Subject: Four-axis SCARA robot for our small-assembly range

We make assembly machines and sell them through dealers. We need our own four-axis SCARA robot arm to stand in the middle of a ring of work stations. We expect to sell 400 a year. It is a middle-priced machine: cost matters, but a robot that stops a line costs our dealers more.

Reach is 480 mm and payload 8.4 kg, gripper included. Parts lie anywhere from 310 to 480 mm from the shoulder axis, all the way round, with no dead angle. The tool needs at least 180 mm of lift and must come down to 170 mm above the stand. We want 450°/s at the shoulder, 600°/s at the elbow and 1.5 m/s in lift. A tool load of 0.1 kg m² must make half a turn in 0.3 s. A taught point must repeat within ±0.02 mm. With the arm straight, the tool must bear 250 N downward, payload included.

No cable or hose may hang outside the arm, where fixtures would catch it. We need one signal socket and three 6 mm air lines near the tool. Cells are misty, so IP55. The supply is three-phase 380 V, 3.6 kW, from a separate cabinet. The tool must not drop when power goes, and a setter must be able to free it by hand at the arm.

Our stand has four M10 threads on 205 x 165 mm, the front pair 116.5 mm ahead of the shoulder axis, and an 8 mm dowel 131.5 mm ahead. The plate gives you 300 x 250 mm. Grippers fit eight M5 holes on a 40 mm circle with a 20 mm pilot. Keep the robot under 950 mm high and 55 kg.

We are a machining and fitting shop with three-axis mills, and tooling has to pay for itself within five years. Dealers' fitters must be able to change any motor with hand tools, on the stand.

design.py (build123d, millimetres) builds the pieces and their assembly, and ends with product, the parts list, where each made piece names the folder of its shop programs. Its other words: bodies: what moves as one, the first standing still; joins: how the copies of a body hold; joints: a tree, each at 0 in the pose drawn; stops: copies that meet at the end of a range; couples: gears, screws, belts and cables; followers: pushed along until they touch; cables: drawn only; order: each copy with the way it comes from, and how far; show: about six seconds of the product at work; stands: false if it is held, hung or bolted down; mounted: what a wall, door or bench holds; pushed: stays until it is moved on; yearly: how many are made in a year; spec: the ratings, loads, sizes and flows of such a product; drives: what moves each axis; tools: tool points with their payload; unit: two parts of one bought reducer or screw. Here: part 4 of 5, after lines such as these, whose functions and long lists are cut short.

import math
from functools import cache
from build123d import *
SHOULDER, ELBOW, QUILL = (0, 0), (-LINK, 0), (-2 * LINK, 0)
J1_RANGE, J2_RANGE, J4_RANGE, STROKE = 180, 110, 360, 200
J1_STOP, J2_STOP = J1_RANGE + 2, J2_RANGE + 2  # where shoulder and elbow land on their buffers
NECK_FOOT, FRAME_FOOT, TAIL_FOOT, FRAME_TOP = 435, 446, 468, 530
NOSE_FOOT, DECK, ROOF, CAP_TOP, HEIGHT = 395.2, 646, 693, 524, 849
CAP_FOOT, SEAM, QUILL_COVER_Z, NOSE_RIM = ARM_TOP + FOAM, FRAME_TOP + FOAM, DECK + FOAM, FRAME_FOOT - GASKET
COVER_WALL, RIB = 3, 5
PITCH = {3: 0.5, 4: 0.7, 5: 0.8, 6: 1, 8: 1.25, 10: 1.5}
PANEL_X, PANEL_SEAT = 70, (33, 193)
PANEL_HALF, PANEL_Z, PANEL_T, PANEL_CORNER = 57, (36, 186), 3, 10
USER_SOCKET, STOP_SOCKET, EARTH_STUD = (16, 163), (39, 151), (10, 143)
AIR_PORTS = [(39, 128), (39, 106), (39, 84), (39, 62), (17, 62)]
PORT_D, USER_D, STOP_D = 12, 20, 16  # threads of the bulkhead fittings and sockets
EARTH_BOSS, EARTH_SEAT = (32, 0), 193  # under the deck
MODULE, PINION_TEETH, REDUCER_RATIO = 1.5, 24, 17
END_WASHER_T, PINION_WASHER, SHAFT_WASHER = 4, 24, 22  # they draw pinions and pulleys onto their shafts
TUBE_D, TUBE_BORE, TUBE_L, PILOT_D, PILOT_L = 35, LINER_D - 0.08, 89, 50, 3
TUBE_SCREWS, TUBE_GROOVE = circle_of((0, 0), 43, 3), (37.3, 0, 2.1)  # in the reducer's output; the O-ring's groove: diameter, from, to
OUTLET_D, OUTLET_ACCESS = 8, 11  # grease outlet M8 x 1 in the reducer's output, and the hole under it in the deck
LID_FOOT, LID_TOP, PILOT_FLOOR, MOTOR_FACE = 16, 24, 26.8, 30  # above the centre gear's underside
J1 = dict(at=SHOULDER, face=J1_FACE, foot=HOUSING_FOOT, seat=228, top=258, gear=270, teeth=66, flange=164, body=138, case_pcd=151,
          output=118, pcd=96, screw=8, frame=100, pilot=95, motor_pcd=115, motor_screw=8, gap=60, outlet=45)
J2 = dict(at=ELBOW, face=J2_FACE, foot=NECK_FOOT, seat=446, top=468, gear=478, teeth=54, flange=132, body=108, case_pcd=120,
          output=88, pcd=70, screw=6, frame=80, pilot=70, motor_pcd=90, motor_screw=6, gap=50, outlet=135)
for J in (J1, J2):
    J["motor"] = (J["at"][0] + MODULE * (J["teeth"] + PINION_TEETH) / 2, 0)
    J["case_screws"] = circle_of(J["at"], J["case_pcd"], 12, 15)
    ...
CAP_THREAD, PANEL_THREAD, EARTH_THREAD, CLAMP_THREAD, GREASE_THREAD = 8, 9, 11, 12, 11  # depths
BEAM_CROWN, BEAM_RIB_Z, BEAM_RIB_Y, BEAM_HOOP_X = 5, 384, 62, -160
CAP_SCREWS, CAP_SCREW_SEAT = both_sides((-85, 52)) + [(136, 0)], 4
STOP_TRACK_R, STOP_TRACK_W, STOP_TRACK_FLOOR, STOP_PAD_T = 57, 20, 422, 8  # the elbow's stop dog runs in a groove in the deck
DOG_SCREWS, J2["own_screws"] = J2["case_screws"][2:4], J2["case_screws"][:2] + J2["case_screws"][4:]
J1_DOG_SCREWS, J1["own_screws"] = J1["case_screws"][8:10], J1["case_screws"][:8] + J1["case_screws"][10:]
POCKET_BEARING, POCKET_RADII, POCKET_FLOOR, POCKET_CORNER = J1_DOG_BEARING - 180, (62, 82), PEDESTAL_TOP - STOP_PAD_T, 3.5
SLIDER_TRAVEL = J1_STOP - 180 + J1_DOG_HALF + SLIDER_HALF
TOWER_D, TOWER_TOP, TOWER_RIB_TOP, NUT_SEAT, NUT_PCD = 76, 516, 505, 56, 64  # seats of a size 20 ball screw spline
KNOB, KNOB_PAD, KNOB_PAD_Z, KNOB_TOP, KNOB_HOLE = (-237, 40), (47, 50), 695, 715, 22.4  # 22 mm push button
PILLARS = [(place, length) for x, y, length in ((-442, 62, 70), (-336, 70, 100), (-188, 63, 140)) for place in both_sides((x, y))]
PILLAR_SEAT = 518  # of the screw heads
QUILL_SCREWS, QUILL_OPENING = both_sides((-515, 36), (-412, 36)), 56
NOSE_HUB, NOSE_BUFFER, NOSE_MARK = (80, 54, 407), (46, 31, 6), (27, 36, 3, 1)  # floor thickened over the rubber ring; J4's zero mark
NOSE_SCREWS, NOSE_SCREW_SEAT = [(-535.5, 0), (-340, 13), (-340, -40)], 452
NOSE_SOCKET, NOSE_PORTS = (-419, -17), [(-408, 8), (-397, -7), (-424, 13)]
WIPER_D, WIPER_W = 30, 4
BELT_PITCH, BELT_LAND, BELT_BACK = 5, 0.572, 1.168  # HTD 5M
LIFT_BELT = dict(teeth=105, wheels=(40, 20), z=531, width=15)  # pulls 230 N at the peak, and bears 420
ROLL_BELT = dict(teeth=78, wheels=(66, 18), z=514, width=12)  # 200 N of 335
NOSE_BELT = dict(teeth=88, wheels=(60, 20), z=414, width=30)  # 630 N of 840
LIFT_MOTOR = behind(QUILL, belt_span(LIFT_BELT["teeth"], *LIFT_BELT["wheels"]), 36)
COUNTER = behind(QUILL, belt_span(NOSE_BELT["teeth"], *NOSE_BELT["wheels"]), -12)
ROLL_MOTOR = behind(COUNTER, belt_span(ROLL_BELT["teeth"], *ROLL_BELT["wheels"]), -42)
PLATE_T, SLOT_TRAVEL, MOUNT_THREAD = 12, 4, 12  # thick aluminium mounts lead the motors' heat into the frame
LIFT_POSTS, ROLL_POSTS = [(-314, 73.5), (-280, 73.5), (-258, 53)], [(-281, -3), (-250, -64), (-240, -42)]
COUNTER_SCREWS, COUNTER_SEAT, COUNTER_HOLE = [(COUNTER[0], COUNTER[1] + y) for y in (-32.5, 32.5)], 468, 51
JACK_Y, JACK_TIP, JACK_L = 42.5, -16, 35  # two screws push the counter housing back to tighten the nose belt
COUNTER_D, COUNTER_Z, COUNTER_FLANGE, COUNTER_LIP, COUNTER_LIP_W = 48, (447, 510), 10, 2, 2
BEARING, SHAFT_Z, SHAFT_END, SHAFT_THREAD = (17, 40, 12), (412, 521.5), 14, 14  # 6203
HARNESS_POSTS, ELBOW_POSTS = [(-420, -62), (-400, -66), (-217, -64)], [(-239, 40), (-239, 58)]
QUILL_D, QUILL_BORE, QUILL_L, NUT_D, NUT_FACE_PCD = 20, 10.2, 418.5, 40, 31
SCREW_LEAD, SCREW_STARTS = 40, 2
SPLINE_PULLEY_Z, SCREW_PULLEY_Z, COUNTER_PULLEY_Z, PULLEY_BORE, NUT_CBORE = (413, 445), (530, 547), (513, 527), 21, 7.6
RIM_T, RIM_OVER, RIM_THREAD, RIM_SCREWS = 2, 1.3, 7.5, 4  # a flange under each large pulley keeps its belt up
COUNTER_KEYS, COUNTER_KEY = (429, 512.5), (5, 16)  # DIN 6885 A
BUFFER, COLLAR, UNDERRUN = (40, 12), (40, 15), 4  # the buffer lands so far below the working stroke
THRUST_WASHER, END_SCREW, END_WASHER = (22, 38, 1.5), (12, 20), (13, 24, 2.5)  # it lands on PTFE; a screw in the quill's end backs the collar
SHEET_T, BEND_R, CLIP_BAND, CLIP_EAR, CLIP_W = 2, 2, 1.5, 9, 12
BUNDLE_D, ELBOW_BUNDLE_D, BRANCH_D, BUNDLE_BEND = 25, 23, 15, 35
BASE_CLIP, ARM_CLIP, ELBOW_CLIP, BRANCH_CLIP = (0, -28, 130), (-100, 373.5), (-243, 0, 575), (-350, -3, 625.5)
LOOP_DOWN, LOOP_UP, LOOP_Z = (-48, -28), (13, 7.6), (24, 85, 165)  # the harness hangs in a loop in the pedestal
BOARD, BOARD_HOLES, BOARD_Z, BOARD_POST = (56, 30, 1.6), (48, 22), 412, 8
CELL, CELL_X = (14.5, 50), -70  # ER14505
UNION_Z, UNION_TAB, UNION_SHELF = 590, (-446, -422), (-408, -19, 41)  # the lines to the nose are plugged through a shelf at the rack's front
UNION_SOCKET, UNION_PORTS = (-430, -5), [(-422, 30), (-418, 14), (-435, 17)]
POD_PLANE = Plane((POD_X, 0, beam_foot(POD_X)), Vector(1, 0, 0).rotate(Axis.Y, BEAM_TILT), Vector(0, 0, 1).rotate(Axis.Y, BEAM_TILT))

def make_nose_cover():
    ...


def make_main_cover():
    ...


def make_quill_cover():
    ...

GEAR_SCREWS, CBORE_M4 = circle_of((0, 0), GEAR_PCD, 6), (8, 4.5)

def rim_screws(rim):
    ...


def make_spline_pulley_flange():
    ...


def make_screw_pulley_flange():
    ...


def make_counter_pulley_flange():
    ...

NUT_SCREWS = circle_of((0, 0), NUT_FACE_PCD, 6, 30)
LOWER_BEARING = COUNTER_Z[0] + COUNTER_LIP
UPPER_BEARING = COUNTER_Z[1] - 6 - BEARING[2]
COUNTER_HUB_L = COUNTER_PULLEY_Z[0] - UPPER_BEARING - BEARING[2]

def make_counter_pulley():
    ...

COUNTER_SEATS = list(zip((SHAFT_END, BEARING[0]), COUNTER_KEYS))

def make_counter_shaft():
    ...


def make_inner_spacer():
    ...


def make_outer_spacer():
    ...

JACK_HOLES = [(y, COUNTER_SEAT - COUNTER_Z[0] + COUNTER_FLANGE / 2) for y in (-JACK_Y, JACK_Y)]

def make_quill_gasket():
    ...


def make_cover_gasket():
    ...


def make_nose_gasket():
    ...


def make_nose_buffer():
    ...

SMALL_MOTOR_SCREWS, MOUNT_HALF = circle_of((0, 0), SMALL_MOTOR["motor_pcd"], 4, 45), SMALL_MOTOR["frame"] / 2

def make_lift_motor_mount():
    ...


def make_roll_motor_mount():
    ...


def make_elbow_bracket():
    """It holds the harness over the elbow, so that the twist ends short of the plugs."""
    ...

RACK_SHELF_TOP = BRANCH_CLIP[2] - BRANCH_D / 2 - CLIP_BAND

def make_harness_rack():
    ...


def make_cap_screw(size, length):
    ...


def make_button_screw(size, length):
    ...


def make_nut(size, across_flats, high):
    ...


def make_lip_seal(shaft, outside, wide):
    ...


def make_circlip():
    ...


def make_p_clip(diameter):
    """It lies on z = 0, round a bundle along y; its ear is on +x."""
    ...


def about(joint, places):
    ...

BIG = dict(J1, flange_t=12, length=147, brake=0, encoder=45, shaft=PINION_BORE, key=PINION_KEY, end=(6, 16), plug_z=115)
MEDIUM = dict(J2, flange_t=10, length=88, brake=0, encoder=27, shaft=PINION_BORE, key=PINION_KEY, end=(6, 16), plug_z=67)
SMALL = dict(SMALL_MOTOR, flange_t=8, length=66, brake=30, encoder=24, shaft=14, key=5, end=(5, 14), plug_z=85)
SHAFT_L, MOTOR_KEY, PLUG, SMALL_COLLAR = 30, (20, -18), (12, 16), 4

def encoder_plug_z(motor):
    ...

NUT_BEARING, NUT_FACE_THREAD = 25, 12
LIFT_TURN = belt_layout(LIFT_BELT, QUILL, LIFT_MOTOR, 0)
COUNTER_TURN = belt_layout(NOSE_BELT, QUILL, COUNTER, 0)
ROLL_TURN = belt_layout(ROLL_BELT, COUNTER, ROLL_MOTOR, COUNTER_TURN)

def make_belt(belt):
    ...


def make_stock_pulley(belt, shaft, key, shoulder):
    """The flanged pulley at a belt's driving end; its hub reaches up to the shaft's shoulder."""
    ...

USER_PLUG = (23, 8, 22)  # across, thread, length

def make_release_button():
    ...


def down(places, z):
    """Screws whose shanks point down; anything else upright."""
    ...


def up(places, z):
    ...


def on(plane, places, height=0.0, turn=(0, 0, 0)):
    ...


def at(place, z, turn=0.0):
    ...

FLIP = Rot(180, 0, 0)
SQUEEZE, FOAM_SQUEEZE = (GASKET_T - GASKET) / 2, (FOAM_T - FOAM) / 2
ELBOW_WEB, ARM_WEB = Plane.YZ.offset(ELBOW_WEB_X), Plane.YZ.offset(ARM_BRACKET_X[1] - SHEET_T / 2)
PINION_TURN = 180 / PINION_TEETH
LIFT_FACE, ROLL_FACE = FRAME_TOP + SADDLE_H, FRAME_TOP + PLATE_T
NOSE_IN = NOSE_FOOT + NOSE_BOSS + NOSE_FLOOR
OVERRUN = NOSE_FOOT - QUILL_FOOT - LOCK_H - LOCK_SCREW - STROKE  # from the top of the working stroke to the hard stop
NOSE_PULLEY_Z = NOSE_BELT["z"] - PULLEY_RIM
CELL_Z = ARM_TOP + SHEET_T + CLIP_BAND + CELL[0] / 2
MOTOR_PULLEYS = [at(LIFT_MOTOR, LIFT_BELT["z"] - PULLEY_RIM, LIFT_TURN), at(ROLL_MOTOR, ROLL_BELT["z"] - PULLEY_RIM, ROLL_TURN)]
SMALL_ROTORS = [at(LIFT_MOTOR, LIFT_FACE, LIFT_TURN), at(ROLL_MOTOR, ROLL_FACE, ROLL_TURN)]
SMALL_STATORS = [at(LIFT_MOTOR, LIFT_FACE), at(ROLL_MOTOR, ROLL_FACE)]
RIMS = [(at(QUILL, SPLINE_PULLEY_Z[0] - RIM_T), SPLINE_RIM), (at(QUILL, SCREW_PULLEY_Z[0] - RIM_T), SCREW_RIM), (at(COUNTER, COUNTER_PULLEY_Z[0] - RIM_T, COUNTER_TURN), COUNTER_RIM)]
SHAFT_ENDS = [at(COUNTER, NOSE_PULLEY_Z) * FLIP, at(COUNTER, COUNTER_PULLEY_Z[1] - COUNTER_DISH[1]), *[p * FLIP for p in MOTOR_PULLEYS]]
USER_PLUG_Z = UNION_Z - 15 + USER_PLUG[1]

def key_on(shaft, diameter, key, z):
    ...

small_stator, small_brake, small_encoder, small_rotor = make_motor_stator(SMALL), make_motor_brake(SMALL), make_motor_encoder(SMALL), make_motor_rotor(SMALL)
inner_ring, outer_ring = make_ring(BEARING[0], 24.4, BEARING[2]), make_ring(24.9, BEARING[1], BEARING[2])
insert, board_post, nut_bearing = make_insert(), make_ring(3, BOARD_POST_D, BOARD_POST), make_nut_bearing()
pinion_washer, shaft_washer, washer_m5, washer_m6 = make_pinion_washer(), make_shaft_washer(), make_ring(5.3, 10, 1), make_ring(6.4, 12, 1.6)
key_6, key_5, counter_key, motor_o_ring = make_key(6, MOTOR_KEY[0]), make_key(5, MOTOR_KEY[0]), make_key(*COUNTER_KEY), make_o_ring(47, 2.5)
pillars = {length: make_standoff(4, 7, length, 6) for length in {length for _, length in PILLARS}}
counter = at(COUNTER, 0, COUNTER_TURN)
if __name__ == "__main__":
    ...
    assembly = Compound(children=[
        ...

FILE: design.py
        *[at(COUNTER, COUNTER_Z[0]) * p * make_cap_screw(4, JACK_L) for p in on(Plane.YZ, JACK_HOLES, JACK_TIP + JACK_L)],  # Jack screw
        *[at(COUNTER, z) * inner_ring for z in (LOWER_BEARING, UPPER_BEARING)],  # Bearing inner ring
        *[at(COUNTER, z) * outer_ring for z in (LOWER_BEARING, UPPER_BEARING)],  # Bearing outer ring
        at(COUNTER, LOWER_BEARING + BEARING[2]) * make_inner_spacer(),  # Inner spacer-1
        at(COUNTER, LOWER_BEARING + BEARING[2]) * make_outer_spacer(),  # Outer spacer-1
        at(COUNTER, UPPER_BEARING + BEARING[2] + 0.05) * make_circlip(),  # Circlip-1
        counter * Pos(0, 0, SHAFT_Z[0]) * make_counter_shaft(),  # Counter shaft-1
        *[key_on(counter, d, COUNTER_KEY[0], z) * counter_key for d, z in COUNTER_SEATS],  # Counter key
        counter * Pos(0, 0, NOSE_PULLEY_Z) * make_stock_pulley(NOSE_BELT, SHAFT_END, COUNTER_KEY[0], LOWER_BEARING),  # Nose pulley-1
        counter * Pos(0, 0, COUNTER_PULLEY_Z[0] - COUNTER_HUB_L) * make_counter_pulley(),  # Counter pulley-1
        RIMS[0][0] * make_spline_pulley_flange(),  # Spline pulley flange-1
        RIMS[1][0] * make_screw_pulley_flange(),  # Screw pulley flange-1
        RIMS[2][0] * make_counter_pulley_flange(),  # Counter pulley flange-1
        *[place * p * make_button_screw(3, 8) for place, rim in RIMS for p in up(rim_screws(rim), 0)],  # Flange screw
        *[p * shaft_washer for p in SHAFT_ENDS],  # Shaft washer
        *[p * Pos(0, 0, END_WASHER_T) * make_button_screw(5, 16) for p in SHAFT_ENDS],  # Shaft screw
        at(LIFT_MOTOR, FRAME_TOP) * make_lift_motor_mount(),  # Lift motor mount-1
        at(ROLL_MOTOR, FRAME_TOP) * make_roll_motor_mount(),  # Roll motor mount-1
        *[p * washer_m5 for p in down(LIFT_POSTS + ROLL_POSTS, FRAME_TOP + PLATE_T)],  # Plate washer
        *[p * make_cap_screw(5, 25) for p in down(LIFT_POSTS + ROLL_POSTS, FRAME_TOP + PLATE_T + 1)],  # Plate screw
        SMALL_STATORS[0] * small_stator,  # J3 motor stator-1
        SMALL_STATORS[0] * small_brake,  # J3 brake-1
        SMALL_STATORS[0] * small_encoder,  # J3 encoder-1
        SMALL_ROTORS[0] * small_rotor,  # J3 motor rotor-1
        SMALL_STATORS[1] * small_stator,  # J4 motor stator-1
        SMALL_STATORS[1] * small_brake,  # J4 brake-1
        SMALL_STATORS[1] * small_encoder,  # J4 encoder-1
        SMALL_ROTORS[1] * small_rotor,  # J4 motor rotor-1
        *[m * p * make_cap_screw(4, 16) for m in SMALL_STATORS for p in down(SMALL_MOTOR_SCREWS, SMALL["flange_t"])],  # Small motor screw
        *[key_on(p, SMALL["shaft"], 5, MOTOR_KEY[1]) * key_5 for p in SMALL_ROTORS],  # Motor key
        MOTOR_PULLEYS[0] * make_stock_pulley(LIFT_BELT, SMALL["shaft"], 5, LIFT_FACE - SMALL_COLLAR),  # Lift motor pulley-1
        MOTOR_PULLEYS[1] * make_stock_pulley(ROLL_BELT, SMALL["shaft"], 5, ROLL_FACE - SMALL_COLLAR),  # Roll motor pulley-1
        LIFT_BELT["place"] * make_belt(LIFT_BELT),  # Lift belt-1
        ROLL_BELT["place"] * make_belt(ROLL_BELT),  # Roll belt-1
        NOSE_BELT["place"] * make_belt(NOSE_BELT),  # Nose belt-1
        Location() * make_harness_rack(),  # Harness rack-1
        *[p * make_button_screw(5, 12) for p in down(HARNESS_POSTS + ELBOW_POSTS, FRAME_TOP + SHEET_T)],  # Rack screw
        Location() * make_elbow_bracket(),  # Elbow bracket-1
        on(ELBOW_WEB, [ELBOW_CLIP[1:]], 0, (180, 0, 0))[0] * make_p_clip(ELBOW_BUNDLE_D),  # Elbow clip-1
        at(BRANCH_CLIP[:2], RACK_SHELF_TOP, -90) * make_p_clip(BRANCH_D),  # Branch clip-1
        Location((0, 0, NOSE_RIM - SQUEEZE)) * make_nose_gasket(),  # Nose gasket-1
        Location() * make_nose_cover(),  # Nose cover-1
        at(QUILL, NOSE_FOOT + NOSE_BUFFER[2] + WIPER_W) * FLIP * make_lip_seal(QUILL_D - 0.02, WIPER_D, WIPER_W),  # Quill wiper-1
        at(QUILL, NOSE_FOOT) * make_nose_buffer(),  # Nose buffer-1
        *[p * make_cap_screw(4, 14) for p in down(NOSE_SCREWS, NOSE_SCREW_SEAT)],  # Nose screw
        Location((0, 0, FRAME_TOP - FOAM_SQUEEZE)) * make_cover_gasket(),  # Cover gasket-1
        Location() * make_main_cover(),  # Main cover-1
        *[p * insert for p in [at(place, FRAME_TOP + length) * FLIP for place, length in PILLARS] + down(QUILL_SCREWS, DECK)],  # Insert
        *[at(place, FRAME_TOP) * pillars[length] for place, length in PILLARS[0:2]],  # Front pillar
        *[at(place, FRAME_TOP) * pillars[length] for place, length in PILLARS[2:4]],  # Middle pillar
        *[at(place, FRAME_TOP) * pillars[length] for place, length in PILLARS[4:6]],  # Rear pillar
        *[p * make_cap_screw(4, 20) for p in up([place for place, _ in PILLARS], PILLAR_SEAT)],  # Cover screw
        at(KNOB, KNOB_PAD_Z) * make_release_button(),  # Brake release button-1
        at(KNOB, KNOB_PAD_Z - COVER_WALL) * FLIP * make_nut(22, 26, 4),  # Button nut-1
        Location((0, 0, DECK - FOAM_SQUEEZE)) * make_quill_gasket(),  # Quill gasket-1
        Location() * make_quill_cover(),  # Quill cover-1
        *[p * make_cap_screw(4, 12) for p in down(QUILL_SCREWS, QUILL_COVER_Z + CAP_SCREW_SEAT)],  # Quill cover screw
    ])


# ================================================================ the product
def names(piece, first, last=None):
    """Copies by number: 1 to first, or first to last."""
    return [f"{piece}-{k}" for k in (range(first, last + 1) if last else range(1, first + 1))]


def one(*pieces):
    return [f"{piece}-1" for piece in pieces]


def made(name, material, finish, **more):
    return {name: dict(folder=name.lower().replace(" ", "_"), material=material, finish=finish, **more)}


def bought(name, sold_as, material=None, finish=None, grams=None, **more):
    return {name: {k: v for k, v in dict(bought=sold_as, material=material, finish=finish, grams=grams, **more).items() if v is not None}}


def thread(size, start, end, male=False, pitch=None):
    return {"male": male, "d": size, "pitch": pitch or PITCH[size], "from": list(start), "to": list(end)}


def threads(size, places, z0, z1, **more):
    return [thread(size, (*p, z0), (*p, z1), **more) for p in places]


def reducer_pieces(n, joint, torque, grams):
    sold_as = f"hollow cycloidal reducer, {joint['flange']} mm, {REDUCER_RATIO} to 1, {torque} N m, 1 arc minute, with main bearings, lip seal and grease outlet"
    gear = joint["gear"] - joint["face"]
    output = [*threads(joint["screw"], about(joint, joint["screws"]), 0, 2 * joint["screw"]), *threads(3, TUBE_SCREWS, -PILOT_L, PILOT_L + 0.5),
              *threads(OUTLET_D, about(joint, [joint["drain"]]), 0, GREASE_THREAD, pitch=1)]
    return {**bought(f"{n} reducer case", sold_as, "alloy steel", "bright steel", grams[0]), **bought(f"{n} main bearing", sold_as, "bearing steel", "bright steel", grams[1]),
            **bought(f"{n} reducer output", sold_as, "alloy steel", "grey steel", grams[2], threads=output),
            **bought(f"{n} reducer input", sold_as, "alloy steel", "bright steel", grams[3], threads=threads(4, GEAR_SCREWS, gear, gear - 8))}


def motor_pieces(n, motor, rating, grams):
    sold_as = f"AC servomotor {n}, {motor['frame']} mm frame, keyed shaft {motor['shaft']} x {SHAFT_L} tapped M{motor['end'][0]}, 400 V, {rating}, {'safety-rated ' if n == 'J1' else ''}23-bit multi-turn absolute encoder"
    sold_as += ", 24 V spring-applied brake" if motor["brake"] else ", shaft seal"
    end = threads(motor["end"][0], [(0, 0)], -SHAFT_L, motor["end"][1] - SHAFT_L)
    return {**bought(f"{n} motor stator", sold_as, "aluminium, steel and copper", "black paint", grams[0]), **bought(f"{n} motor rotor", sold_as, "steel", "bright steel", grams[1], threads=end),
            **bought(f"{n} encoder", sold_as, "plastic", "dark grey plastic", grams[2]), **(bought(f"{n} brake", sold_as, "steel", "dark grey paint", grams[3]) if motor["brake"] else {})}


def standoff_piece(name, size, across_flats, length, stud, material, finish):
    return bought(name, f"male-female hexagon standoff M{size} x {length} + {stud}, {across_flats} across flats, {material}", material, finish,
                  threads=[thread(size, (0, 0, 0), (0, 0, 2.6 * size)), thread(size, (0, 0, length), (0, 0, length + stud), male=True)])


def panel_nut(name, size, high, material="brass, nickel plated", finish="nickel"):
    return bought(name, f"panel nut M{size} x 1", material, finish, threads=[thread(size, (0, 0, 0), (0, 0, high), pitch=1)])


def belt_piece(name, belt):
    return bought(name, f"timing belt round-tooth 5 mm, {belt['width']} wide, endless, {belt['teeth'] * BELT_PITCH} long, {belt['teeth']} teeth, high-torque grade", "rubber", "black rubber", flexible=True)


def pulley_piece(name, belt, shaft, material):
    return bought(name, f"timing pulley HTD 5M, {belt['wheels'][1]} teeth, {belt['width']} mm belt, two flanges, bore {shaft}, keyway", material, material.split()[0])


def clip_piece(name, diameter, grams):
    return bought(name, f"cushioned steel cable clip for {diameter} mm, {CLIP_W} wide, one M5 hole", "steel", "zinc steel", grams)


BLACK, RED = "#262626 paint", "#d4141a paint"
CAST = "aluminium A356"  # solution treated and aged to T6 before milling
SCREW_SPLINE = f"ball screw spline {QUILL_D} x {SCREW_LEAD}, two starts, hollow shaft {QUILL_L} long tapped M{END_SCREW[0]}, with its rotary ball screw nut, 3500 rpm"
ROTARY_SPLINE = "rotary ball spline nut 20, in a flanged two-row bearing"
MAIN_CONNECTOR = "heavy-duty connector, size 16B bulkhead housing with two levers and flange gasket, 40-pole insert with earth, 500 V 16 A"
SCREWS = {
    "ISO7380 M3x8": ["Board screw", "Bottom screw", "Tube screw", "Flange screw"], "ISO7380 M4x6": ["Blanking screw"], "ISO7380 M4x10": ["Earth screw", "Panel screw"],
    "ISO7380 M5x12": ["Clip screw", "Rack screw"], "ISO7380 M5x16": ["Shaft screw"], "ISO7380 M6x16": ["Pinion screw"],
    "ISO4762 M4x12": ["Quill cover screw", "Bracket screw", "Gear screw", "Cap screw", "Nut bearing screw", "Spline pulley screw"],
    "ISO4762 M4x14": ["Nose screw", "Connector screw"], "ISO4762 M4x16": ["Small motor screw"], "ISO4762 M4x20": ["Pod screw", "Cover screw", "Screw pulley screw"],
    "ISO4762 M4x35": ["Jack screw"], "ISO4762 M5x16": ["Case screw"], "ISO4762 M5x25": ["Plate screw", "Dog screw"], "ISO4762 M6x20": ["J2 motor screw"],
    "ISO4762 M6x25": ["J2 output screw", "Counter screw"], "ISO4762 M8x25": ["J1 motor screw", "Arm screw"], "ISO4762 M8x30": ["J1 output screw"],
    "ISO4762 M12x20": ["Quill screw"], "ISO10642 M5x25": ["Shoulder dog screw"], "ISO7089 M12": ["Quill washer"],
    "ISO10511 M4": ["Connector nut", "Earth nut"], "ISO7040 M5": ["Clip nut"], "DIN137 M4": ["Earth washer"], "ISO7089 M5": ["Plate washer"], "ISO7089 M6": ["Counter washer"],
    "ISO2338 6x16": ["Reducer dowel", "Arm dowel"], "INSERT M4x8": ["Insert"], "STANDOFF M3x8": ["Board standoff"], "BEARING 6203": ["Bearing inner ring", "Bearing outer ring"],
    "ORING 133x3": ["J1 O-ring"], "ORING 103x3": ["J2 O-ring"], "ORING 47x2.5": ["Motor O-ring"], "ORING 34.6x1.5": ["Tube O-ring"],
}
PIECES = {
    **made("Pedestal", CAST, BLACK), **made("Shoulder housing", CAST, BLACK), **made("Inner arm", CAST, BLACK), **made("Outer arm frame", CAST, BLACK),
    **made("Nose cover", CAST, RED), **made("Shoulder cap", "PC-ABS V0", "#d4141a plastic"), **made("Main cover", "PC-ABS V0", "#d4141a plastic"),
    **made("Quill cover", "PC-ABS V0", "#262626 plastic"), **made("Elbow pod", "PC-ABS V0", "#262626 plastic"),
    **made("Pinion", "case-hardening steel 16MnCr5", "bright steel"), **made("Shoulder gear", "case-hardening steel 16MnCr5", "bright steel"),
    **made("Elbow gear", "case-hardening steel 16MnCr5", "bright steel"), **made("Cable tube", "steel C45", "bright steel"), **made("Tube liner", "PTFE", "white plastic"),
    **made("Stop dog", "alloy steel 42CrMo4", "blackened steel"), **made("Elbow bracket", "steel DC01", "zinc steel"),
    **made("Shoulder dog", "alloy steel 42CrMo4", "zinc steel"), **made("Stop slider", "alloy steel 42CrMo4", "zinc steel"),
    **{k: v for name in ("Spline", "Screw", "Counter") for k, v in made(f"{name} pulley flange", "aluminium 5052-H32", "aluminium").items()},
    **made("Spline pulley", "aluminium 6061-T6", "aluminium"), **made("Screw pulley", "aluminium 6061-T6", "aluminium"), **made("Counter pulley", "aluminium 6061-T6", "aluminium"),
    **made("Counter housing", "aluminium 6061-T6", "aluminium"), **made("Counter shaft", "steel C45", "bright steel"), **made("Inner spacer", "steel C45", "bright steel"),
    **made("Outer spacer", "steel C45", "bright steel"), **made("Pinion washer", "structural steel S355", "blackened steel"), **made("Shaft washer", "structural steel S355", "blackened steel"),
    **made("Tool flange", "alloy steel 42CrMo4", "nickel"), **made("Grease cover", "aluminium 5052-H32", BLACK), **made("Rear panel", "aluminium 5052-H32", "aluminium"),
    **made("Bottom plate", "steel DC01", "zinc steel"), **made("Lift motor mount", "aluminium 6061-T6", "aluminium"), **made("Roll motor mount", "aluminium 6061-T6", "aluminium"),
    **made("Base bracket", "steel DC01", "zinc steel"), **made("Shoulder bracket", "steel DC01", "zinc steel"), **made("Harness rack", "aluminium 5052-H32", "aluminium"),
    **{k: v for name in ("Bottom gasket", "Grease gasket", "Nose gasket", "Buffer", "Nose buffer", "Elbow buffer", "Shoulder buffer") for k, v in made(name, "rubber NBR", "black rubber").items()},
    **{k: v for name in ("Panel gasket", "Cap gasket", "Pod gasket", "Cover gasket", "Quill gasket") for k, v in made(name, "foam", "black rubber").items()},
    **made("Battery board", "FR4", "green plastic"),
    **{name: {"bought": size} for size, users in SCREWS.items() for name in users},
    **bought("Grease cover screw", "ISO10642 M6x16", finish="stainless steel"),
    **reducer_pieces("J1", J1, 250, (1900, 950, 2150, 500)), **reducer_pieces("J2", J2, 100, (1100, 490, 680, 400)),
    **motor_pieces("J1", BIG, "1.8 kW, 5.7 N m, 5000 rpm", (3900, 1100, 200)), **motor_pieces("J2", MEDIUM, "1 kW, 3.2 N m, 5000 rpm", (1900, 600, 120)),
    **motor_pieces("J3", SMALL, "400 W, 1.27 N m, 7000 rpm", (850, 300, 80, 400)), **motor_pieces("J4", SMALL, "400 W, 1.27 N m, 7000 rpm", (850, 300, 80, 400)),
    **bought("Quill", SCREW_SPLINE, "bearing steel", "bright steel", 725, threads=[thread(END_SCREW[0], (0, 0, QUILL_L), (0, 0, QUILL_L - END_SCREW[1] - 2), pitch=1.75)]),
    **bought("Screw nut bearing", SCREW_SPLINE, "bearing steel", "bright steel", 240),
    **bought("Screw nut", SCREW_SPLINE, "bearing steel", "bright steel", 300, threads=threads(4, NUT_SCREWS, 0, NUT_FACE_THREAD)),
    **bought("Spline nut", ROTARY_SPLINE, "bearing steel", "bright steel", 380, threads=threads(4, NUT_SCREWS, 0, NUT_FACE_THREAD)),
    **bought("Spline nut bearing", ROTARY_SPLINE, "bearing steel", "bright steel", 240),
    **bought("Locking ring", "keyless locking assembly 20 x 47, a cone clamp with eight screws", "steel", "bright steel", 230),
    **bought("Stop collar", "slit clamp collar 20 x 40 x 15 with its screw", "steel", "black steel", 100),
    **belt_piece("Lift belt", LIFT_BELT), **belt_piece("Roll belt", ROLL_BELT), **belt_piece("Nose belt", NOSE_BELT),
    **pulley_piece("Lift motor pulley", LIFT_BELT, SMALL["shaft"], "steel"), **pulley_piece("Roll motor pulley", ROLL_BELT, SMALL["shaft"], "steel"),
    **pulley_piece("Nose pulley", NOSE_BELT, SHAFT_END, "steel"),
    **bought("Thrust washer", "plain thrust washer 22 x 38 x 1.5, steel-backed PTFE", "steel", "grey steel", 9),
    # The wiper scrapes the quill's round face; its ball grooves stay open, and dry air blows out through them.
    **bought("Tube seal", "rotary shaft seal 35 x 47 x 7, type A, nbr", "rubber", "black rubber", 12), **bought("Quill wiper", "wiper seal 20 x 30 x 4, nbr", "rubber", "black rubber", 3),
    **bought("Pinion key", "parallel key DIN6885 A 6 x 6 x 20, steel C45", "steel", "bright steel"), **bought("Motor key", "parallel key DIN6885 A 5 x 5 x 20, steel C45", "steel", "bright steel"),
    **bought("Counter key", "parallel key DIN6885 A 5 x 5 x 16, steel C45", "steel", "bright steel"),
    **bought("Port plug", "push-in blanking plug for 6 mm tube fittings, 10 bar", "PBT", "red plastic", 1),
    **bought("Sealing ring", "flat sealing ring DIN 7603 8 x 12 x 1, copper, for M8", "copper", "copper"),
    **bought("Circlip", "bore circlip DIN 472 40 x 1.75, groove 42.5 x 1.85", "spring steel", "black steel", flexible=True),
    **bought("Grease plug", "screw plug DIN908 M8x1, steel, hexagon socket 4", "steel", "zinc steel", threads=[thread(8, (0, 0, 0), (0, 0, -8), male=True, pitch=1)]),
    **bought("Outlet plug", "taper screw plug DIN906 M8x1, steel, hexagon socket 4", "steel", "blackened steel", threads=[thread(OUTLET_D, (0, 0, 0), (0, 0, -8), male=True, pitch=1)]),
    **{k: v for name, (_, length) in zip(("Front pillar", "Middle pillar", "Rear pillar"), PILLARS[::2]) for k, v in standoff_piece(name, 4, 7, length, 6, "steel", "zinc steel").items()},
    **clip_piece("Harness clip", BUNDLE_D, 13), **clip_piece("Elbow clip", ELBOW_BUNDLE_D, 12), **clip_piece("Branch clip", BRANCH_D, 9), **clip_piece("Battery clip", 14, 8),
    **bought("Encoder battery", "primary lithium cell ER14505, 3.6 V 2.4 Ah, with fuse, lead and plug", "steel", "blue plastic", 20),
    **bought("Main connector housing", MAIN_CONNECTOR, "aluminium", "#e4e4e0 paint", 130), **bought("Main connector insert", MAIN_CONNECTOR, "PC", "#d8d8d4 plastic", 150),
    **bought("Main connector lever", MAIN_CONNECTOR, "steel", "#ececea paint", 35), **bought("Earth lug", "ring terminal M4, 2.5 mm2", "copper", "tin", 1),
    **bought("User socket", "sealed circular connector, M20 panel socket, 8 pins, 250 V 5 A, IP67", "zinc alloy, nickel plated", "nickel", 20, threads=[thread(USER_D, (0, 0, 0), (0, 0, 15), True, 1)]),
    **bought("User plug", "sealed circular connector, M20 cable plug, 8 pins, 250 V 5 A, IP67", "zinc alloy, nickel plated", "nickel", 22, threads=[thread(USER_D, (0, 0, 0), (0, 0, USER_PLUG[1]), pitch=1)]),
    **bought("Release socket", "sealed circular connector, M16 panel socket, 8 pins, 60 V 3 A, IP67", "zinc alloy, nickel plated", "nickel", 12, threads=[thread(STOP_D, (0, 0, 0), (0, 0, 11.5), True, 1)]),
    **bought("Air port", "push-in bulkhead union M12 x 1 with face seal, 6 mm tube, 10 bar", "brass", "brass", 14, threads=[thread(PORT_D, (0, 0, 0), (0, 0, 9), True, 1)]),
    **bought("Brake release button", "push button 22 mm with status lamp, sealing boot and plug, 24 V 1 A", "plastic", "#262626 plastic", 30, threads=[thread(22, (0, 0, 0), (0, 0, -12), True, 1)]),
    **panel_nut("User socket nut", USER_D, 2), **panel_nut("Release socket nut", STOP_D, 2), **panel_nut("Air port nut", PORT_D, 3, "brass", "brass"), **panel_nut("Button nut", 22, 4),
}


def reducer_of(n):
    return one(f"{n} reducer output", f"{n} reducer case", f"{n} main bearing", f"{n} reducer input")


def pinion_set(k):
    return [f"{piece}-{k}" for piece in ("Pinion key", "Pinion", "Pinion washer", "Pinion screw")]


BODIES = {
    "base": one("Pedestal"),
    "stop slider": one("Stop slider"),
    "inner arm": [*one("Shoulder housing", "Inner arm", "J1 reducer case", "J1 main bearing", "J1 O-ring", "Tube seal", "Motor O-ring", "J1 motor stator", "J1 encoder", "Grease gasket",
                       "Grease cover", "Shoulder bracket", "Battery board", "Battery clip", "Encoder battery", "Cap gasket", "Shoulder cap", "Pod gasket", "Elbow pod", "J2 reducer output"),
                  *names("Case screw", 10), *names("Grease cover screw", 3), *names("J1 motor screw", 4), *names("Arm dowel", 2), *names("Arm screw", 8), *names("Bracket screw", 3, 4),
                  *names("Clip screw", 2, 3), *names("Clip nut", 2, 3), *names("Board standoff", 4), *names("Board screw", 4), *names("Cap screw", 3), *names("Pod screw", 3),
                  *names("J2 output screw", 8), *names("Tube screw", 4, 6), *names("Elbow buffer", 2), "Shoulder dog-1", *names("Shoulder dog screw", 2),
                  "Harness clip-2", "Cable tube-2", "Tube liner-2", "Tube O-ring-2", "Outlet plug-2", "Reducer dowel-2"],
    "J1 input": [*one("J1 reducer input", "Shoulder gear"), *names("Gear screw", 6)],
    "J1 rotor": ["J1 motor rotor-1", *pinion_set(1)],
    "outer arm": [*one("Outer arm frame", "J2 reducer case", "J2 main bearing", "J2 O-ring", "Sealing ring", "Grease plug", "J2 motor stator", "J2 encoder", "Spline nut bearing", "Screw nut bearing",
                       "Counter housing", "Outer spacer", "Circlip", "Lift motor mount", "Roll motor mount", "J3 motor stator", "J3 brake", "J3 encoder", "J4 motor stator", "J4 brake", "J4 encoder",
                       "Lift belt", "Roll belt", "Nose belt", "Harness rack", "Branch clip", "Nose gasket", "Nose cover", "Quill wiper", "Cover gasket", "Main cover", "Brake release button",
                       "Button nut", "Quill gasket", "Quill cover", "Stop dog", "Nose buffer", "Elbow bracket", "Elbow clip", "User plug"),
                  *names("Case screw", 11, 20), *names("Dog screw", 2), *names("J2 motor screw", 4), *names("Nut bearing screw", 12), *names("Counter washer", 2), *names("Counter screw", 2),
                  *names("Bearing outer ring", 2), *names("Jack screw", 2), *names("Plate washer", 6), *names("Plate screw", 6), *names("Small motor screw", 8), *names("Rack screw", 5),
                  *names("Nose screw", 3), *names("Insert", 10), *names("Front pillar", 2), *names("Middle pillar", 2), *names("Rear pillar", 2), *names("Cover screw", 6),
                  *names("Quill cover screw", 4), *names("Air port", 6, 11), *names("Air port nut", 6, 11), *names("Blanking screw", 4),
                  *names("User socket", 2, 3), *names("User socket nut", 2, 3), *names("Clip screw", 4, 5), *names("Clip nut", 4, 5), "Tube seal-2", "Motor O-ring-2"],
    "J2 input": [*one("J2 reducer input", "Elbow gear"), *names("Gear screw", 7, 12)],
    "J2 rotor": ["J2 motor rotor-1", *pinion_set(2)],
    "spline nut": [*one("Spline nut", "Spline pulley", "Spline pulley flange"), *names("Spline pulley screw", 6), *names("Flange screw", 4)],
    "quill": one("Quill", "Quill washer", "Quill screw", "Thrust washer", "Buffer", "Stop collar", "Tool flange", "Locking ring"),
    "screw nut": [*one("Screw nut", "Screw pulley", "Screw pulley flange"), *names("Screw pulley screw", 6), *names("Flange screw", 5, 8)],
    "J3 rotor": [*one("J3 motor rotor", "Motor key", "Lift motor pulley"), "Shaft washer-3", "Shaft screw-3"],
    "counter shaft": [*one("Counter shaft", "Inner spacer", "Nose pulley", "Counter pulley", "Counter pulley flange"), *names("Flange screw", 9, 12), *names("Bearing inner ring", 2),
                      *names("Counter key", 2), *names("Shaft washer", 2), *names("Shaft screw", 2)],
    "J4 rotor": ["J4 motor rotor-1", "Motor key-2", "Roll motor pulley-1", "Shaft washer-4", "Shaft screw-4"],
}


def hinge(name, parent, body, place, z, limit=None):
    return {"name": name, "type": "hinge", "on": parent, "moves": body, "at": [*place, z], "axis": [0, 0, 1], **({"range": [-limit, limit]} if limit else {})}

# ---------------------------------------------------------------- order of assembly
ABOVE, BELOW, REAR, FRONT, NEAR, FAR = [0, 0, 1], [0, 0, -1], [1, 0, 0], [-1, 0, 0], [0, -1, 0], [0, 1, 0]
UNDER_POD = list(-POD_PLANE.z_dir)


def put(copies, way=None, travel=40, **more):
    return {"put": [copies] if isinstance(copies, str) else copies, **({"from": way, "travel": travel} if way else {}), **more}


def group(name, *steps):
    return {"group": name, "steps": list(steps)}


def beside(turn):
    return [math.cos(math.radians(turn)), math.sin(math.radians(turn)), 0]


def reducer_steps(n, k, gear, screws):
    return [group(f"{n} reducer", put(reducer_of(n)), put(f"{n} O-ring-1", ABOVE, 60), put(gear, ABOVE), put(names("Gear screw", 6 * k - 5, 6 * k), ABOVE),
                  put(f"Outlet plug-{k}", BELOW), put(f"Tube O-ring-{k}", BELOW), put(f"Cable tube-{k}", BELOW, 100), put(names("Tube screw", 3 * k - 2, 3 * k), BELOW),
                  put(f"Tube liner-{k}", BELOW, 120)),
            put(f"Tube seal-{k}", BELOW, 100), put(f"@{n} reducer", BELOW, 100), put(screws, BELOW)]


def motor_steps(n, k):
    key, pinion, washer, end_screw = pinion_set(k)
    return [group(f"{n} motor", put(one(f"{n} motor stator", f"{n} motor rotor", f"{n} encoder")), put(key, beside(PINION_TURN), 60), put(pinion, BELOW), put(washer, BELOW),
                  put(end_screw, BELOW)),
            put(f"Motor O-ring-{k}", ABOVE, 160), put(f"@{n} motor", ABOVE, 200), put(names(f"{n} motor screw", 4), ABOVE, 220)]


def belt_motor_steps(n, k, job, turn):
    return [group(f"{n} motor", put(one(f"{n} motor stator", f"{n} motor rotor", f"{n} brake", f"{n} encoder")), put(f"Motor key-{k}", beside(turn), 60),
                  put(f"{job} motor mount-1", BELOW, 50), put(names("Small motor screw", 4 * k - 3, 4 * k), ABOVE, 130),
                  group(f"{job} belt and pulley", put(f"{job} motor pulley-1"), put(f"{job} belt-1", in_place="wound")),
                  put(f"@{job} belt and pulley", BELOW), put(f"Shaft washer-{k + 2}", BELOW), put(f"Shaft screw-{k + 2}", BELOW)),
            put(f"@{n} motor", ABOVE, 170), put(names("Plate washer", 3 * k - 2, 3 * k), ABOVE, 170), put(names("Plate screw", 3 * k - 2, 3 * k), ABOVE, 170)]


def flanged(job, k):
    return group(f"{job} pulley", put(f"{job} pulley-1"), put(f"{job} pulley flange-1", BELOW), put(names("Flange screw", RIM_SCREWS * (k - 1) + 1, RIM_SCREWS * k), BELOW))


def ports(socket, first, last):
    return [put([f"User socket-{socket}", *names("Air port", first, last)], ABOVE, 70), put(f"User socket nut-{socket}", BELOW), *[put(nut, BELOW) for nut in names("Air port nut", first, last)]]


# The belts are endless: each is laid round its small pulley first, slides onto the large one from the side without a flange, and is tightened by its motor's mount or the jack screws, not wound
# The harness comes on the rear panel. It is led up the J1 tube, along the beam and up the J2 tube; each clip is closed round it before its bracket is screwed home.
# The nose brings its own four short lines, which are plugged into the rack's shelf. The covers go on last, when all is plugged in;
# the elbow is swung aside to drive each of the main cover's two rear screws.
# Screws in reducers, gears, pulleys and shaft ends get medium thread locker, and those that break into a grease room thread sealant
# The metal faces between shoulder housing and inner arm get flange sealant, and those of the motor mounts heat paste
# The locking ring's screws are set to 10 N m, three fifths of their rating, for the sake of the hollow shaft; the flange's notch is first lined up with J4's zero mark.
ORDER = [
    put("Pedestal-1"), put("Reducer dowel-1", ABOVE), put(names("Shoulder buffer", 2), ABOVE), put("Stop slider-1", ABOVE),
    group("shoulder", put("Shoulder housing-1"), *reducer_steps("J1", 1, "Shoulder gear-1", names("Case screw", 10)), put("Shoulder dog-1", BELOW), put(names("Shoulder dog screw", 2), BELOW),
          put("Grease gasket-1", NEAR), put("Grease cover-1", NEAR), put(names("Grease cover screw", 3), NEAR), put(names("Arm dowel", 2), ABOVE)),
    put("@shoulder", ABOVE, 110), put(names("J1 output screw", 8), BELOW, 240),
    put("Inner arm-1", ABOVE), put(names("Arm screw", 8), ABOVE, 140), *motor_steps("J1", 1), put(["Reducer dowel-2", *names("Elbow buffer", 2)], ABOVE),
    group("base clamp", put("Base bracket-1"), put("Harness clip-1", BELOW), put("Clip screw-1", BELOW), put("Clip nut-1", ABOVE, 15)),
    put("@base clamp", BELOW, 210), put(names("Bracket screw", 2), BELOW, 220), *[put(f"Earth {piece}", BELOW, 220) for piece in ("lug-2", "washer-1", "screw-2")],
    group("panel", put("Rear panel-1"), put(["User socket-1", "Release socket-1", *names("Air port", 5)], FRONT), put(["User socket nut-1", "Release socket nut-1", *names("Air port nut", 5)], REAR),
          put("Port plug-1", FRONT), put("Earth screw-1", REAR), put("Earth lug-1", FRONT), put("Earth nut-1", FRONT),
          put([*one("Main connector housing", "Main connector insert"), *names("Main connector lever", 2)], REAR), put(names("Connector screw", 4), REAR, 60), put(names("Connector nut", 4), FRONT)),
    put("Panel gasket-1", REAR, 60), put("@panel", REAR, 70), put(names("Panel screw", 4), REAR, 60),
    group("shoulder clamp", put("Shoulder bracket-1"), put(names("Board standoff", 4), FRONT, 60), put("Battery board-1", REAR), put(names("Board screw", 4), REAR),
          put("Harness clip-2", BELOW), put("Clip screw-2", BELOW), put("Clip nut-2", ABOVE, 15),
          put("Battery clip-1", ABOVE), put("Encoder battery-1", NEAR, 60), put("Clip screw-3", ABOVE), put("Clip nut-3", BELOW, 15)),
    put("@shoulder clamp", path=[[30, 0, 0], [0, 0, 150]]), put(names("Bracket screw", 3, 4), ABOVE),
    group("outer arm", put("Outer arm frame-1"), *reducer_steps("J2", 2, "Elbow gear-1", names("Case screw", 11, 20)), put("Stop dog-1", BELOW), put(names("Dog screw", 2), BELOW),
          put("Sealing ring-1", REAR), put("Grease plug-1", REAR), put(names("Blanking screw", 4), FRONT), *motor_steps("J2", 2),
          put(one("Spline nut", "Spline nut bearing"), BELOW, 70), put(names("Nut bearing screw", 6), BELOW),
          group("counter shaft", put("Counter housing-1"), put(one("Bearing inner ring", "Bearing outer ring"), ABOVE, 70), put(one("Inner spacer", "Outer spacer"), ABOVE, 60),
                put(["Bearing inner ring-2", "Bearing outer ring-2"], ABOVE), put("Circlip-1", ABOVE), put(names("Jack screw", 2), REAR),
                group("keyed shaft", put("Counter shaft-1"), put("Counter key-2", beside(COUNTER_TURN), 60)), put("@keyed shaft", ABOVE, 110),
                put("Counter key-1", beside(COUNTER_TURN), 60), put("Nose pulley-1", BELOW, 50), put("Shaft washer-1", BELOW), put("Shaft screw-1", BELOW)),
          put("@counter shaft", ABOVE, 140), put(names("Counter washer", 2), ABOVE, 80), put(names("Counter screw", 2), ABOVE, 90), put("Nose belt-1", in_place="wound"),
          flanged("Spline", 1), put("@Spline pulley", BELOW), put(names("Spline pulley screw", 6), BELOW),
          put(one("Quill", "Screw nut", "Screw nut bearing"), ABOVE, 400), put(names("Nut bearing screw", 7, 12), ABOVE, 80),
          flanged("Screw", 2), put("@Screw pulley", ABOVE, 60), put(names("Screw pulley screw", 6), ABOVE, 70),
          *[put(piece, ABOVE) for piece in one("Thrust washer", "Buffer", "Stop collar", "Quill washer", "Quill screw")],
          group("nose", put("Nose cover-1"), put("Quill wiper-1", BELOW), put("Nose buffer-1", BELOW), *ports(2, 6, 8)),
          put("Nose gasket-1", BELOW, 300), put("@nose", BELOW, 300), put(names("Nose screw", 3), ABOVE, 110),
          flanged("Counter", 3), put("@Counter pulley", ABOVE, 50), put("Shaft washer-2", ABOVE), put("Shaft screw-2", ABOVE),
          *belt_motor_steps("J4", 2, "Roll", ROLL_TURN), *belt_motor_steps("J3", 1, "Lift", LIFT_TURN)),
    put("@outer arm", ABOVE, 110), put(names("J2 output screw", 8), BELOW, 130), put("Locking ring-1", BELOW), put("Tool flange-1", BELOW),
    group("elbow clamp", put("Elbow bracket-1"), put("Elbow clip-1", FRONT), put("Clip screw-5", REAR), put("Clip nut-5", FRONT, 15)),
    put("@elbow clamp", ABOVE, 160), put(names("Rack screw", 4, 5), ABOVE, 160),
    group("rack", put("Harness rack-1"), *ports(3, 9, 11), put("User plug-1", BELOW), put("Branch clip-1", ABOVE), put("Clip screw-4", ABOVE), put("Clip nut-4", BELOW, 15)),
    put("@rack", ABOVE, 160), put(names("Rack screw", 3), ABOVE, 110),
    group("main cover", put("Main cover-1"), put(names("Insert", 6), BELOW, 170), put(names("Insert", 7, 10), ABOVE), put("Brake release button-1", ABOVE),
          put("Button nut-1", BELOW, 180), put([*names("Front pillar", 2), *names("Middle pillar", 2), *names("Rear pillar", 2)], BELOW, 160)),
    put("Cover gasket-1", ABOVE, 170), put("@main cover", ABOVE, 170), put(names("Cover screw", 4), BELOW, 110), put(names("Cover screw", 5, 6), BELOW, 75),
    put("Quill gasket-1", ABOVE), put("Quill cover-1", ABOVE), put(names("Quill cover screw", 4), ABOVE, 220),
    put("Bottom gasket-1", BELOW), put("Bottom plate-1", BELOW), put(names("Bottom screw", 14), BELOW),
    put("Pod gasket-1", UNDER_POD), put("Elbow pod-1", UNDER_POD), put(names("Pod screw", 3), UNDER_POD, 50),
    put("Cap gasket-1", ABOVE, 80), put("Shoulder cap-1", ABOVE, 80), put(names("Cap screw", 3), ABOVE, 100),
]


# ---------------------------------------------------------------- harness
def lead(diameter, finish, *legs):
    """A cable along straight legs (body, corner), each corner rounded to a little over three diameters, or to the radius that follows it."""
    corners = [Vector(leg[1]) for leg in legs]
    ways = [(b - a).normalized() for a, b in zip(corners, corners[1:])]
    through = [(legs[0][0], corners[0], ways[0])]
    for (body, _, *radius), corner, before, after in zip(legs[1:], corners[1:], ways, ways[1:]):
        reach = (radius or [3.2 * diameter])[0] * math.tan(math.radians(before.get_angle(after)) / 2)
        points = [(body, corner - before * reach, before), (body, corner + after * reach, after)] if reach > 0.5 else [(body, corner, after)]
        through += [point for point in points if (point[1] - through[-1][1]).length > 0.5]
    through.append((legs[-1][0], corners[-1], ways[-1]))
    return {"d": diameter, "finish": finish, "through": [[body, [round(v, 2) for v in p], [round(v, 3) for v in way]] for body, p, way in through]}


def via(body, *points):
    return [(body, p) for p in points]


def in_bundle(place, legs):
    """The legs of one line of a bundle that sets out along -x; place is where it lies there, in (y, z). In the bends the lines stay side by side."""
    corners, aside = [Vector(p) for _, p in legs], Vector(0, *place)
    ways = [(b - a).normalized() for a, b in zip(corners, corners[1:])]
    line = [(legs[0][0], corners[0] + aside)]
    for (body, _), corner, before, after in zip(legs[1:], corners[1:], ways, ways[1:]):
        mitre, inward = before + after, (after - before * after.dot(before)).normalized()
        cut_at = aside - before * (aside.dot(mitre) / before.dot(mitre))
        line.append((body, corner + cut_at, BUNDLE_BEND - aside.dot(inward)))
        aside = cut_at - after * cut_at.dot(after)
    return [*line, (legs[-1][0], corners[-1] + aside)]


INSERT_X, PORT_X = PANEL_X + PANEL_T - 22, PANEL_X - 5
POWER, SIGNAL, HOSE = "orange rubber", "#20a0a0 rubber", "blue plastic"
J1_FLANGE, J2_FLANGE = (j["gear"] + MOTOR_FACE for j in (J1, J2))
BOARD_X = ARM_WEB.origin.X + BOARD_POST + BOARD[2]
BATTERY_PLUG, ENCODER_PLUG = (12, BOARD_Z + 6), (-12, BOARD_Z + 6)

# From clip to clip the bundle twists freely: J1's half turn over 600 mm (300 degrees a metre), J2's over 325 mm (345); the lines are of torsion grade, 360 degrees a metre.
J1_RUN = [*via("base", (BASE_CLIP[0] + CLIP_W / 2, *BASE_CLIP[1:]), (*LOOP_DOWN, BASE_CLIP[2]), (*LOOP_DOWN, LOOP_Z[0]), (*LOOP_UP, LOOP_Z[0]), (*LOOP_UP, LOOP_Z[1]), (*SHOULDER, LOOP_Z[2])),
          *via("inner arm", (*SHOULDER, ARM_CLIP[1] - 45), (-45, 0, ARM_CLIP[1]), (ARM_CLIP[0] - CLIP_W / 2, 0, ARM_CLIP[1]))]
J2_RUN = [*via("inner arm", (ELBOW[0] + 44, 0, ARM_CLIP[1]), (*ELBOW, ARM_CLIP[1])), *via("outer arm", (*ELBOW, FRAME_TOP - 5), (*ELBOW_CLIP[:2], ELBOW_CLIP[2] - 15), (*ELBOW_CLIP[:2], ELBOW_CLIP[2] + CLIP_W / 2))]
SLACK = 1.8  # so much the bundle spreads in the beam
# Where each line lies in the bundle, in the pedestal's clip and at the elbow
PLACES = {
    "J1 power": [(-6.5, -5.5)], "J1 encoder": [(-10, 0)], "battery": [(-10.2, 4)], "J2 power": [(0.8, -3.1), (-1.8, -1.2)],
    "J2 encoder": [(-4.8, 0.8), (-8.6, -2.8)], "J3 power": [(0.5, 3.9), (1.3, 5.1)], "J3 encoder": [(-0.8, 10), (-3.9, 8.1)], "J4 power": [(-6, 6.7), (-7.4, 3.1)],
    "J4 encoder": [(6, 1.4), (4.2, -0.6)], "button": [(9.7, 3.9), (9.4, -1.1)], "user": [(6, 7.3), (7.7, 3.7)], "air 1": [(8.9, -3.3), (6.3, -5.7)],
    "air 2": [(5.2, -8), (0.9, -8.5)], "air 3": [(-0.7, -9.5), (-4.9, -6.9)],
}
# Over the elbow's clip each line rises to a height, leans over to a point, and runs straight for its last millimetres
FAN = {
    "J2 power": (600, (-247, -46, 610), 8), "J2 encoder": (590, (-237, -20, 600), 14), "J3 power": (595, (-254, 5, 633), 10), "J3 encoder": (585, (-233, -4, 599), 13),
    "J4 power": (585, (-236, -9, 602), 20), "J4 encoder": (587, (-250, -5, 617), 10), "button": (585, (-239, 30, 637), 3), "user": (594, (-269, 0, 620), 16),
    "air 1": (594, (-269, 0, 612), 12), "air 2": (595, (-292, -4, 610), 6), "air 3": (588, (-257, -7, 599), 14),
}


def to_shoulder(line, start=None):
    """From the back of the main connector, or across from a socket (x, y, z), through the loop and the J1 tube to the shoulder's clip."""
    run = in_bundle(PLACES[line][0], J1_RUN)
    _, y, z = run[0][1]
    return (via("base", start, (39, *start[1:]), (39, y, z)) if start else via("base", (INSERT_X, y, z))) + run


def to_elbow(line, end, way, start=None):
    """On along the beam, where it lies slack, and up the J2 tube to its end, which it meets from one way."""
    first, second, (rise, over, straight) = to_shoulder(line, start), in_bundle(PLACES[line][1], J2_RUN), FAN[line]
    (_, y0, z0), (_, y1, z1), (x, y, _) = first[-1][1], second[0][1], second[-1][1]
    slack = [(BEAM_HOOP_X + 40, y0, z0), *[(BEAM_HOOP_X + dx, SLACK * y, ARM_CLIP[1] + SLACK * (z - ARM_CLIP[1])) for dx, y, z in ((18, y0, z0), (-14, y1, z1))]]
    return [*first, *via("inner arm", *slack), *second, *via("outer arm", (x, y, rise), over, Vector(end) + Vector(way) * straight, end)]


def turned_back(line, x, side, up_by, *points):
    """In front of the shoulder's clip it turns round to what stands in the shoulder."""
    run = to_shoulder(line)
    _, y, z = run[-1][1]
    return run + via("inner arm", (x, y, z), (x, side, z + up_by), (-40, side, z + up_by), *points)


def into_plug(x, y, z, side):
    return [(x, y, z), (x, side, z)]


def to_rack(line, start, place, union, depth, arch=0):
    y, z = BRANCH_CLIP[1] + place[0], BRANCH_CLIP[2] + place[1]
    run = to_elbow(line, (BRANCH_CLIP[0] + 20, y, z), REAR, start)
    return run + via("outer arm", *([(BRANCH_CLIP[0] - 11, y, z), (BRANCH_CLIP[0] - 30, y, z + arch)] if arch else [(BRANCH_CLIP[0] - 22, y, z)]), (*union, z + arch), (*union, UNION_Z + depth))


def to_nose(union, top, gap, port, depth):
    """A short line from the rack's shelf, through the gap between the pulleys and its guide hole."""
    jog = [(*union, top - 12), (*gap, SCREW_PULLEY_Z[1] + 5)] if gap != union else []
    return via("outer arm", (*union, top), *jog, (*gap, 500), (*port, 463), (*port, NOSE_IN + depth))


J1_PLUG_X, SMALL_PLUG_X = J1["motor"][0] - (BIG["frame"] + PLUG[0]) / 2, (SMALL["frame"] + PLUG[0]) / 2
J2_PLUGS, J3_PLUGS, J4_PLUGS = ([face + motor["plug_z"], face + encoder_plug_z(motor)] for face, motor in ((J2_FLANGE, MEDIUM), (LIFT_FACE, SMALL), (ROLL_FACE, SMALL)))
MOTOR_PLUGS = [("J2", J2["motor"][0] - PLUG[1] / 2, -(MEDIUM["frame"] + PLUG[0]) / 2, J2_PLUGS, FRONT), ("J3", LIFT_MOTOR[0] + SMALL_PLUG_X, LIFT_MOTOR[1] - PLUG[1] / 2, J3_PLUGS, NEAR),
               ("J4", ROLL_MOTOR[0] + SMALL_PLUG_X, ROLL_MOTOR[1] + PLUG[1] / 2, J4_PLUGS, FAR)]
HOSE_GAPS, BRANCH_PLACES = [(-421, 22), (-425, 9), (-433, 17)], [(3, -3), (-3, -3), (-3, 3), (3, 3)]

# Supply rails. All drivers, the brake outputs and the two-channel stop circuit are in the cabinet (3 x 380 V, 3.6 kW).
#   A stop, or an axis past its limit, is of category 1: the drivers brake all four axes at peak torque (J2 within 30 degrees; J1 too with the elbow at rest, but in more while it swings along), then take the torque off and drop the
#   brakes of J3 and J4. If the mains fail, relays in the drivers short the windings of each motor over its power cable and brake it.
#   400 V drives, through the main connector (16 A a pin): J1 4.5 A (13 A peak) on 4 x 1.5 mm2; J2 2.6 A (8 A peak) on 4 x 1 mm2; J3 and J4 1.2 A (4 A peak) on 4 x 0.75 mm2.
#   24 V brakes of J3 and J4, 0.3 A each, from the cabinet's brake outputs, on a pair in each of these two power cables.
#   In a power cut a 24 V battery in the cabinet feeds them through a relay, only while the release button is pressed.
#   5 V encoders, 0.15 A each, from their drivers, each on a screened cable of three pairs to the main connector.
#   3.6 V encoder battery, 0.2 mA: cell to board, board to the battery pins of the main connector, which feed the third pair of all four encoder cables.
#   24 V brake release button and status lamp, 0.05 A: small round socket to the button, on an input and an output of the cabinet.
#   While it is pressed, the drivers short the windings of J3 and J4, so that the tool sinks braked.
#   User wiring, 24 V 2 A: large round socket to the rack's shelf and on to the nose. Air, 7 bar: ports 1 to 3 likewise; port 5 is spare and plugged inside.
#   Dry air, 0.05 bar from a regulator outside: port 4, open into the pedestal; it leaves through the quill's grooves.
#   The regulator's tube is plugged in and labelled before delivery, as a 7 bar line in port 4 could burst the covers.
#   Earth: main connector to the stud on the panel and to a bare boss in the pedestal; each power cable carries earth to its motor and so to its casting.
CABLES = [
    lead(8, POWER, *turned_back("J1 power", -134, -62, -2, *into_plug(J1_PLUG_X, -62, J1_FLANGE + BIG["plug_z"], -PLUG[1] / 2))),
    lead(5, SIGNAL, *turned_back("J1 encoder", -126, -50, 8, *into_plug(J1_PLUG_X, -50, J1_FLANGE + encoder_plug_z(BIG), -PLUG[1] / 2))),
    lead(3, "red rubber", *turned_back("battery", -122, -38, 16, (-22, -38, ENCODER_PLUG[1]), (-22, *ENCODER_PLUG), (BOARD_X, *ENCODER_PLUG))),
    *[lead(d, finish, *to_elbow(f"{n} {job}", (x, y, z), way)) for n, x, y, heights, way in MOTOR_PLUGS for (job, d, finish), z in zip((("power", 7, POWER), ("encoder", 5, SIGNAL)), heights)],
    lead(4, "grey rubber", *to_elbow("button", (*KNOB, KNOB_PAD_Z - 28), BELOW, (PANEL_X - 9, *STOP_SOCKET))),
    *[lead(6, HOSE, *to_rack(f"air {k + 1}", (PORT_X, *AIR_PORTS[k]), BRANCH_PLACES[k], UNION_PORTS[k], 5)) for k in range(3)],
    *[lead(6, HOSE, *to_nose(union, UNION_Z - 5, gap, port, 5)) for union, gap, port in zip(UNION_PORTS, HOSE_GAPS, NOSE_PORTS)],
    lead(6, "grey rubber", *to_rack("user", (PANEL_X - 9, *USER_SOCKET), BRANCH_PLACES[3], UNION_SOCKET, 9, 7)),
    lead(6, "grey rubber", *to_nose(UNION_SOCKET, USER_PLUG_Z - USER_PLUG[2], UNION_SOCKET, NOSE_SOCKET, 9)),
    lead(3, "red rubber", *via("inner arm", (CELL_X, CELL[1] / 2, CELL_Z), (CELL_X, 42, CELL_Z), (-30, 42, CELL_Z), (-30, *BATTERY_PLUG), (BOARD_X, *BATTERY_PLUG))),
    lead(3, "green rubber", *via("base", (INSERT_X, -16, 78), (38, -16, 78), (38, EARTH_STUD[0], 78), (PANEL_X - 2.4, EARTH_STUD[0], 78),
                                 (PANEL_X - 2.4, EARTH_STUD[0], EARTH_STUD[1] - 14))),
    lead(3, "green rubber", *via("base", (INSERT_X, -42, 147), (EARTH_BOSS[0], -42, 147), (EARTH_BOSS[0], -42, EARTH_SEAT - 2.4), (EARTH_BOSS[0], -14, EARTH_SEAT - 2.4))),
]

product = {
    "name": "Four-axis SCARA robot, 480 mm reach",
    "yearly": 400,
    "pieces": PIECES,
    "bodies": BODIES,
    # The inserts are melted in, and the port plug is gripped by its port's collet
    "joins": [["Reducer dowel-1", "Pedestal-1", "press"], ["Reducer dowel-2", "Inner arm-1", "press"], *[[pin, "Shoulder housing-1", "press"] for pin in names("Arm dowel", 2)],
              ["Tube seal-1", "Shoulder housing-1", "press"], ["Tube seal-2", "Outer arm frame-1", "press"], ["Quill wiper-1", "Nose cover-1", "press"],
              *[[copy, "Main cover-1", "press"] for copy in names("Insert", 10)], *[[copy, "Shoulder bracket-1", "press"] for copy in names("Board standoff", 4)],
              ["Encoder battery-1", "Battery clip-1", "clamp"], ["Stop collar-1", "Quill-1", "clamp"], ["Locking ring-1", "Quill-1", "clamp"], ["Locking ring-1", "Tool flange-1", "clamp"],
              ["Buffer-1", "Stop collar-1", "glue"], ["Thrust washer-1", "Buffer-1", "glue"], ["Nose buffer-1", "Nose cover-1", "glue"],
              *[[copy, "Inner arm-1", "glue"] for copy in names("Elbow buffer", 2)], *[[f"Tube liner-{k}", f"Cable tube-{k}", "press"] for k in (1, 2)],
              *[[copy, "Pedestal-1", "glue"] for copy in names("Shoulder buffer", 2)], ["Port plug-1", "Air port-5", "press"]],
    # J4 ends at the controller's limits. J1 works within J1_RANGE, J2 within J2_RANGE and J3 from 0 to STROKE; the rest of their ranges is the run to the buffers.
    "joints": [
        hinge("J1", "base", "inner arm", SHOULDER, J1["seat"] + 15, J1_STOP), hinge("J2", "inner arm", "outer arm", ELBOW, J2["seat"] + 10, J2_STOP),
        hinge("J4", "outer arm", "spline nut", QUILL, FRAME_FOOT + 6, J4_RANGE),
        {"name": "J3", "type": "slide", "on": "spline nut", "moves": "quill", "at": [*QUILL, FRAME_FOOT], "axis": [0, 0, 1], "range": [-UNDERRUN, math.floor(STROKE + OVERRUN)]},
        hinge("J1 input", "inner arm", "J1 input", SHOULDER, J1["top"] - 2), hinge("J1 rotor", "inner arm", "J1 rotor", J1["motor"], J1_FLANGE + 5),
        hinge("J2 input", "outer arm", "J2 input", ELBOW, J2["top"] - 2), hinge("J2 rotor", "outer arm", "J2 rotor", J2["motor"], J2_FLANGE + 5),
        hinge("screw nut", "outer arm", "screw nut", QUILL, TOWER_TOP - 6), hinge("J3 rotor", "outer arm", "J3 rotor", LIFT_MOTOR, LIFT_FACE + 5),
        hinge("counter shaft", "outer arm", "counter shaft", COUNTER, COUNTER_SEAT), hinge("J4 rotor", "outer arm", "J4 rotor", ROLL_MOTOR, ROLL_FACE + 5),
        hinge("stop slider", "base", "stop slider", SHOULDER, POCKET_FLOOR + STOP_PAD_T / 2, SLIDER_TRAVEL),
    ],
    "stops": [{"joint": "J3", "at": -UNDERRUN, "between": ["Thrust washer-1", "Screw pulley-1"]}, {"joint": "J3", "at": math.floor(STROKE + OVERRUN), "between": ["Locking ring-1", "Nose buffer-1"]},
              *[{"joint": "J2", "at": side * J2_STOP, "between": ["Stop dog-1", buffer]} for side, buffer in zip((-1, 1), names("Elbow buffer", 2))],
              *[{"joint": "J1", "at": side * J1_STOP, "between": ["Stop slider-1", buffer]} for side, buffer in zip((-1, 1), names("Shoulder buffer", 2))],
              *[{"joint": "stop slider", "at": side * SLIDER_TRAVEL, "between": ["Stop slider-1", buffer]} for side, buffer in zip((-1, 1), names("Shoulder buffer", 2))]],
    "followers": [{"joint": "stop slider", "between": ["Stop slider-1", "Shoulder dog-1"], "pushed": True}],
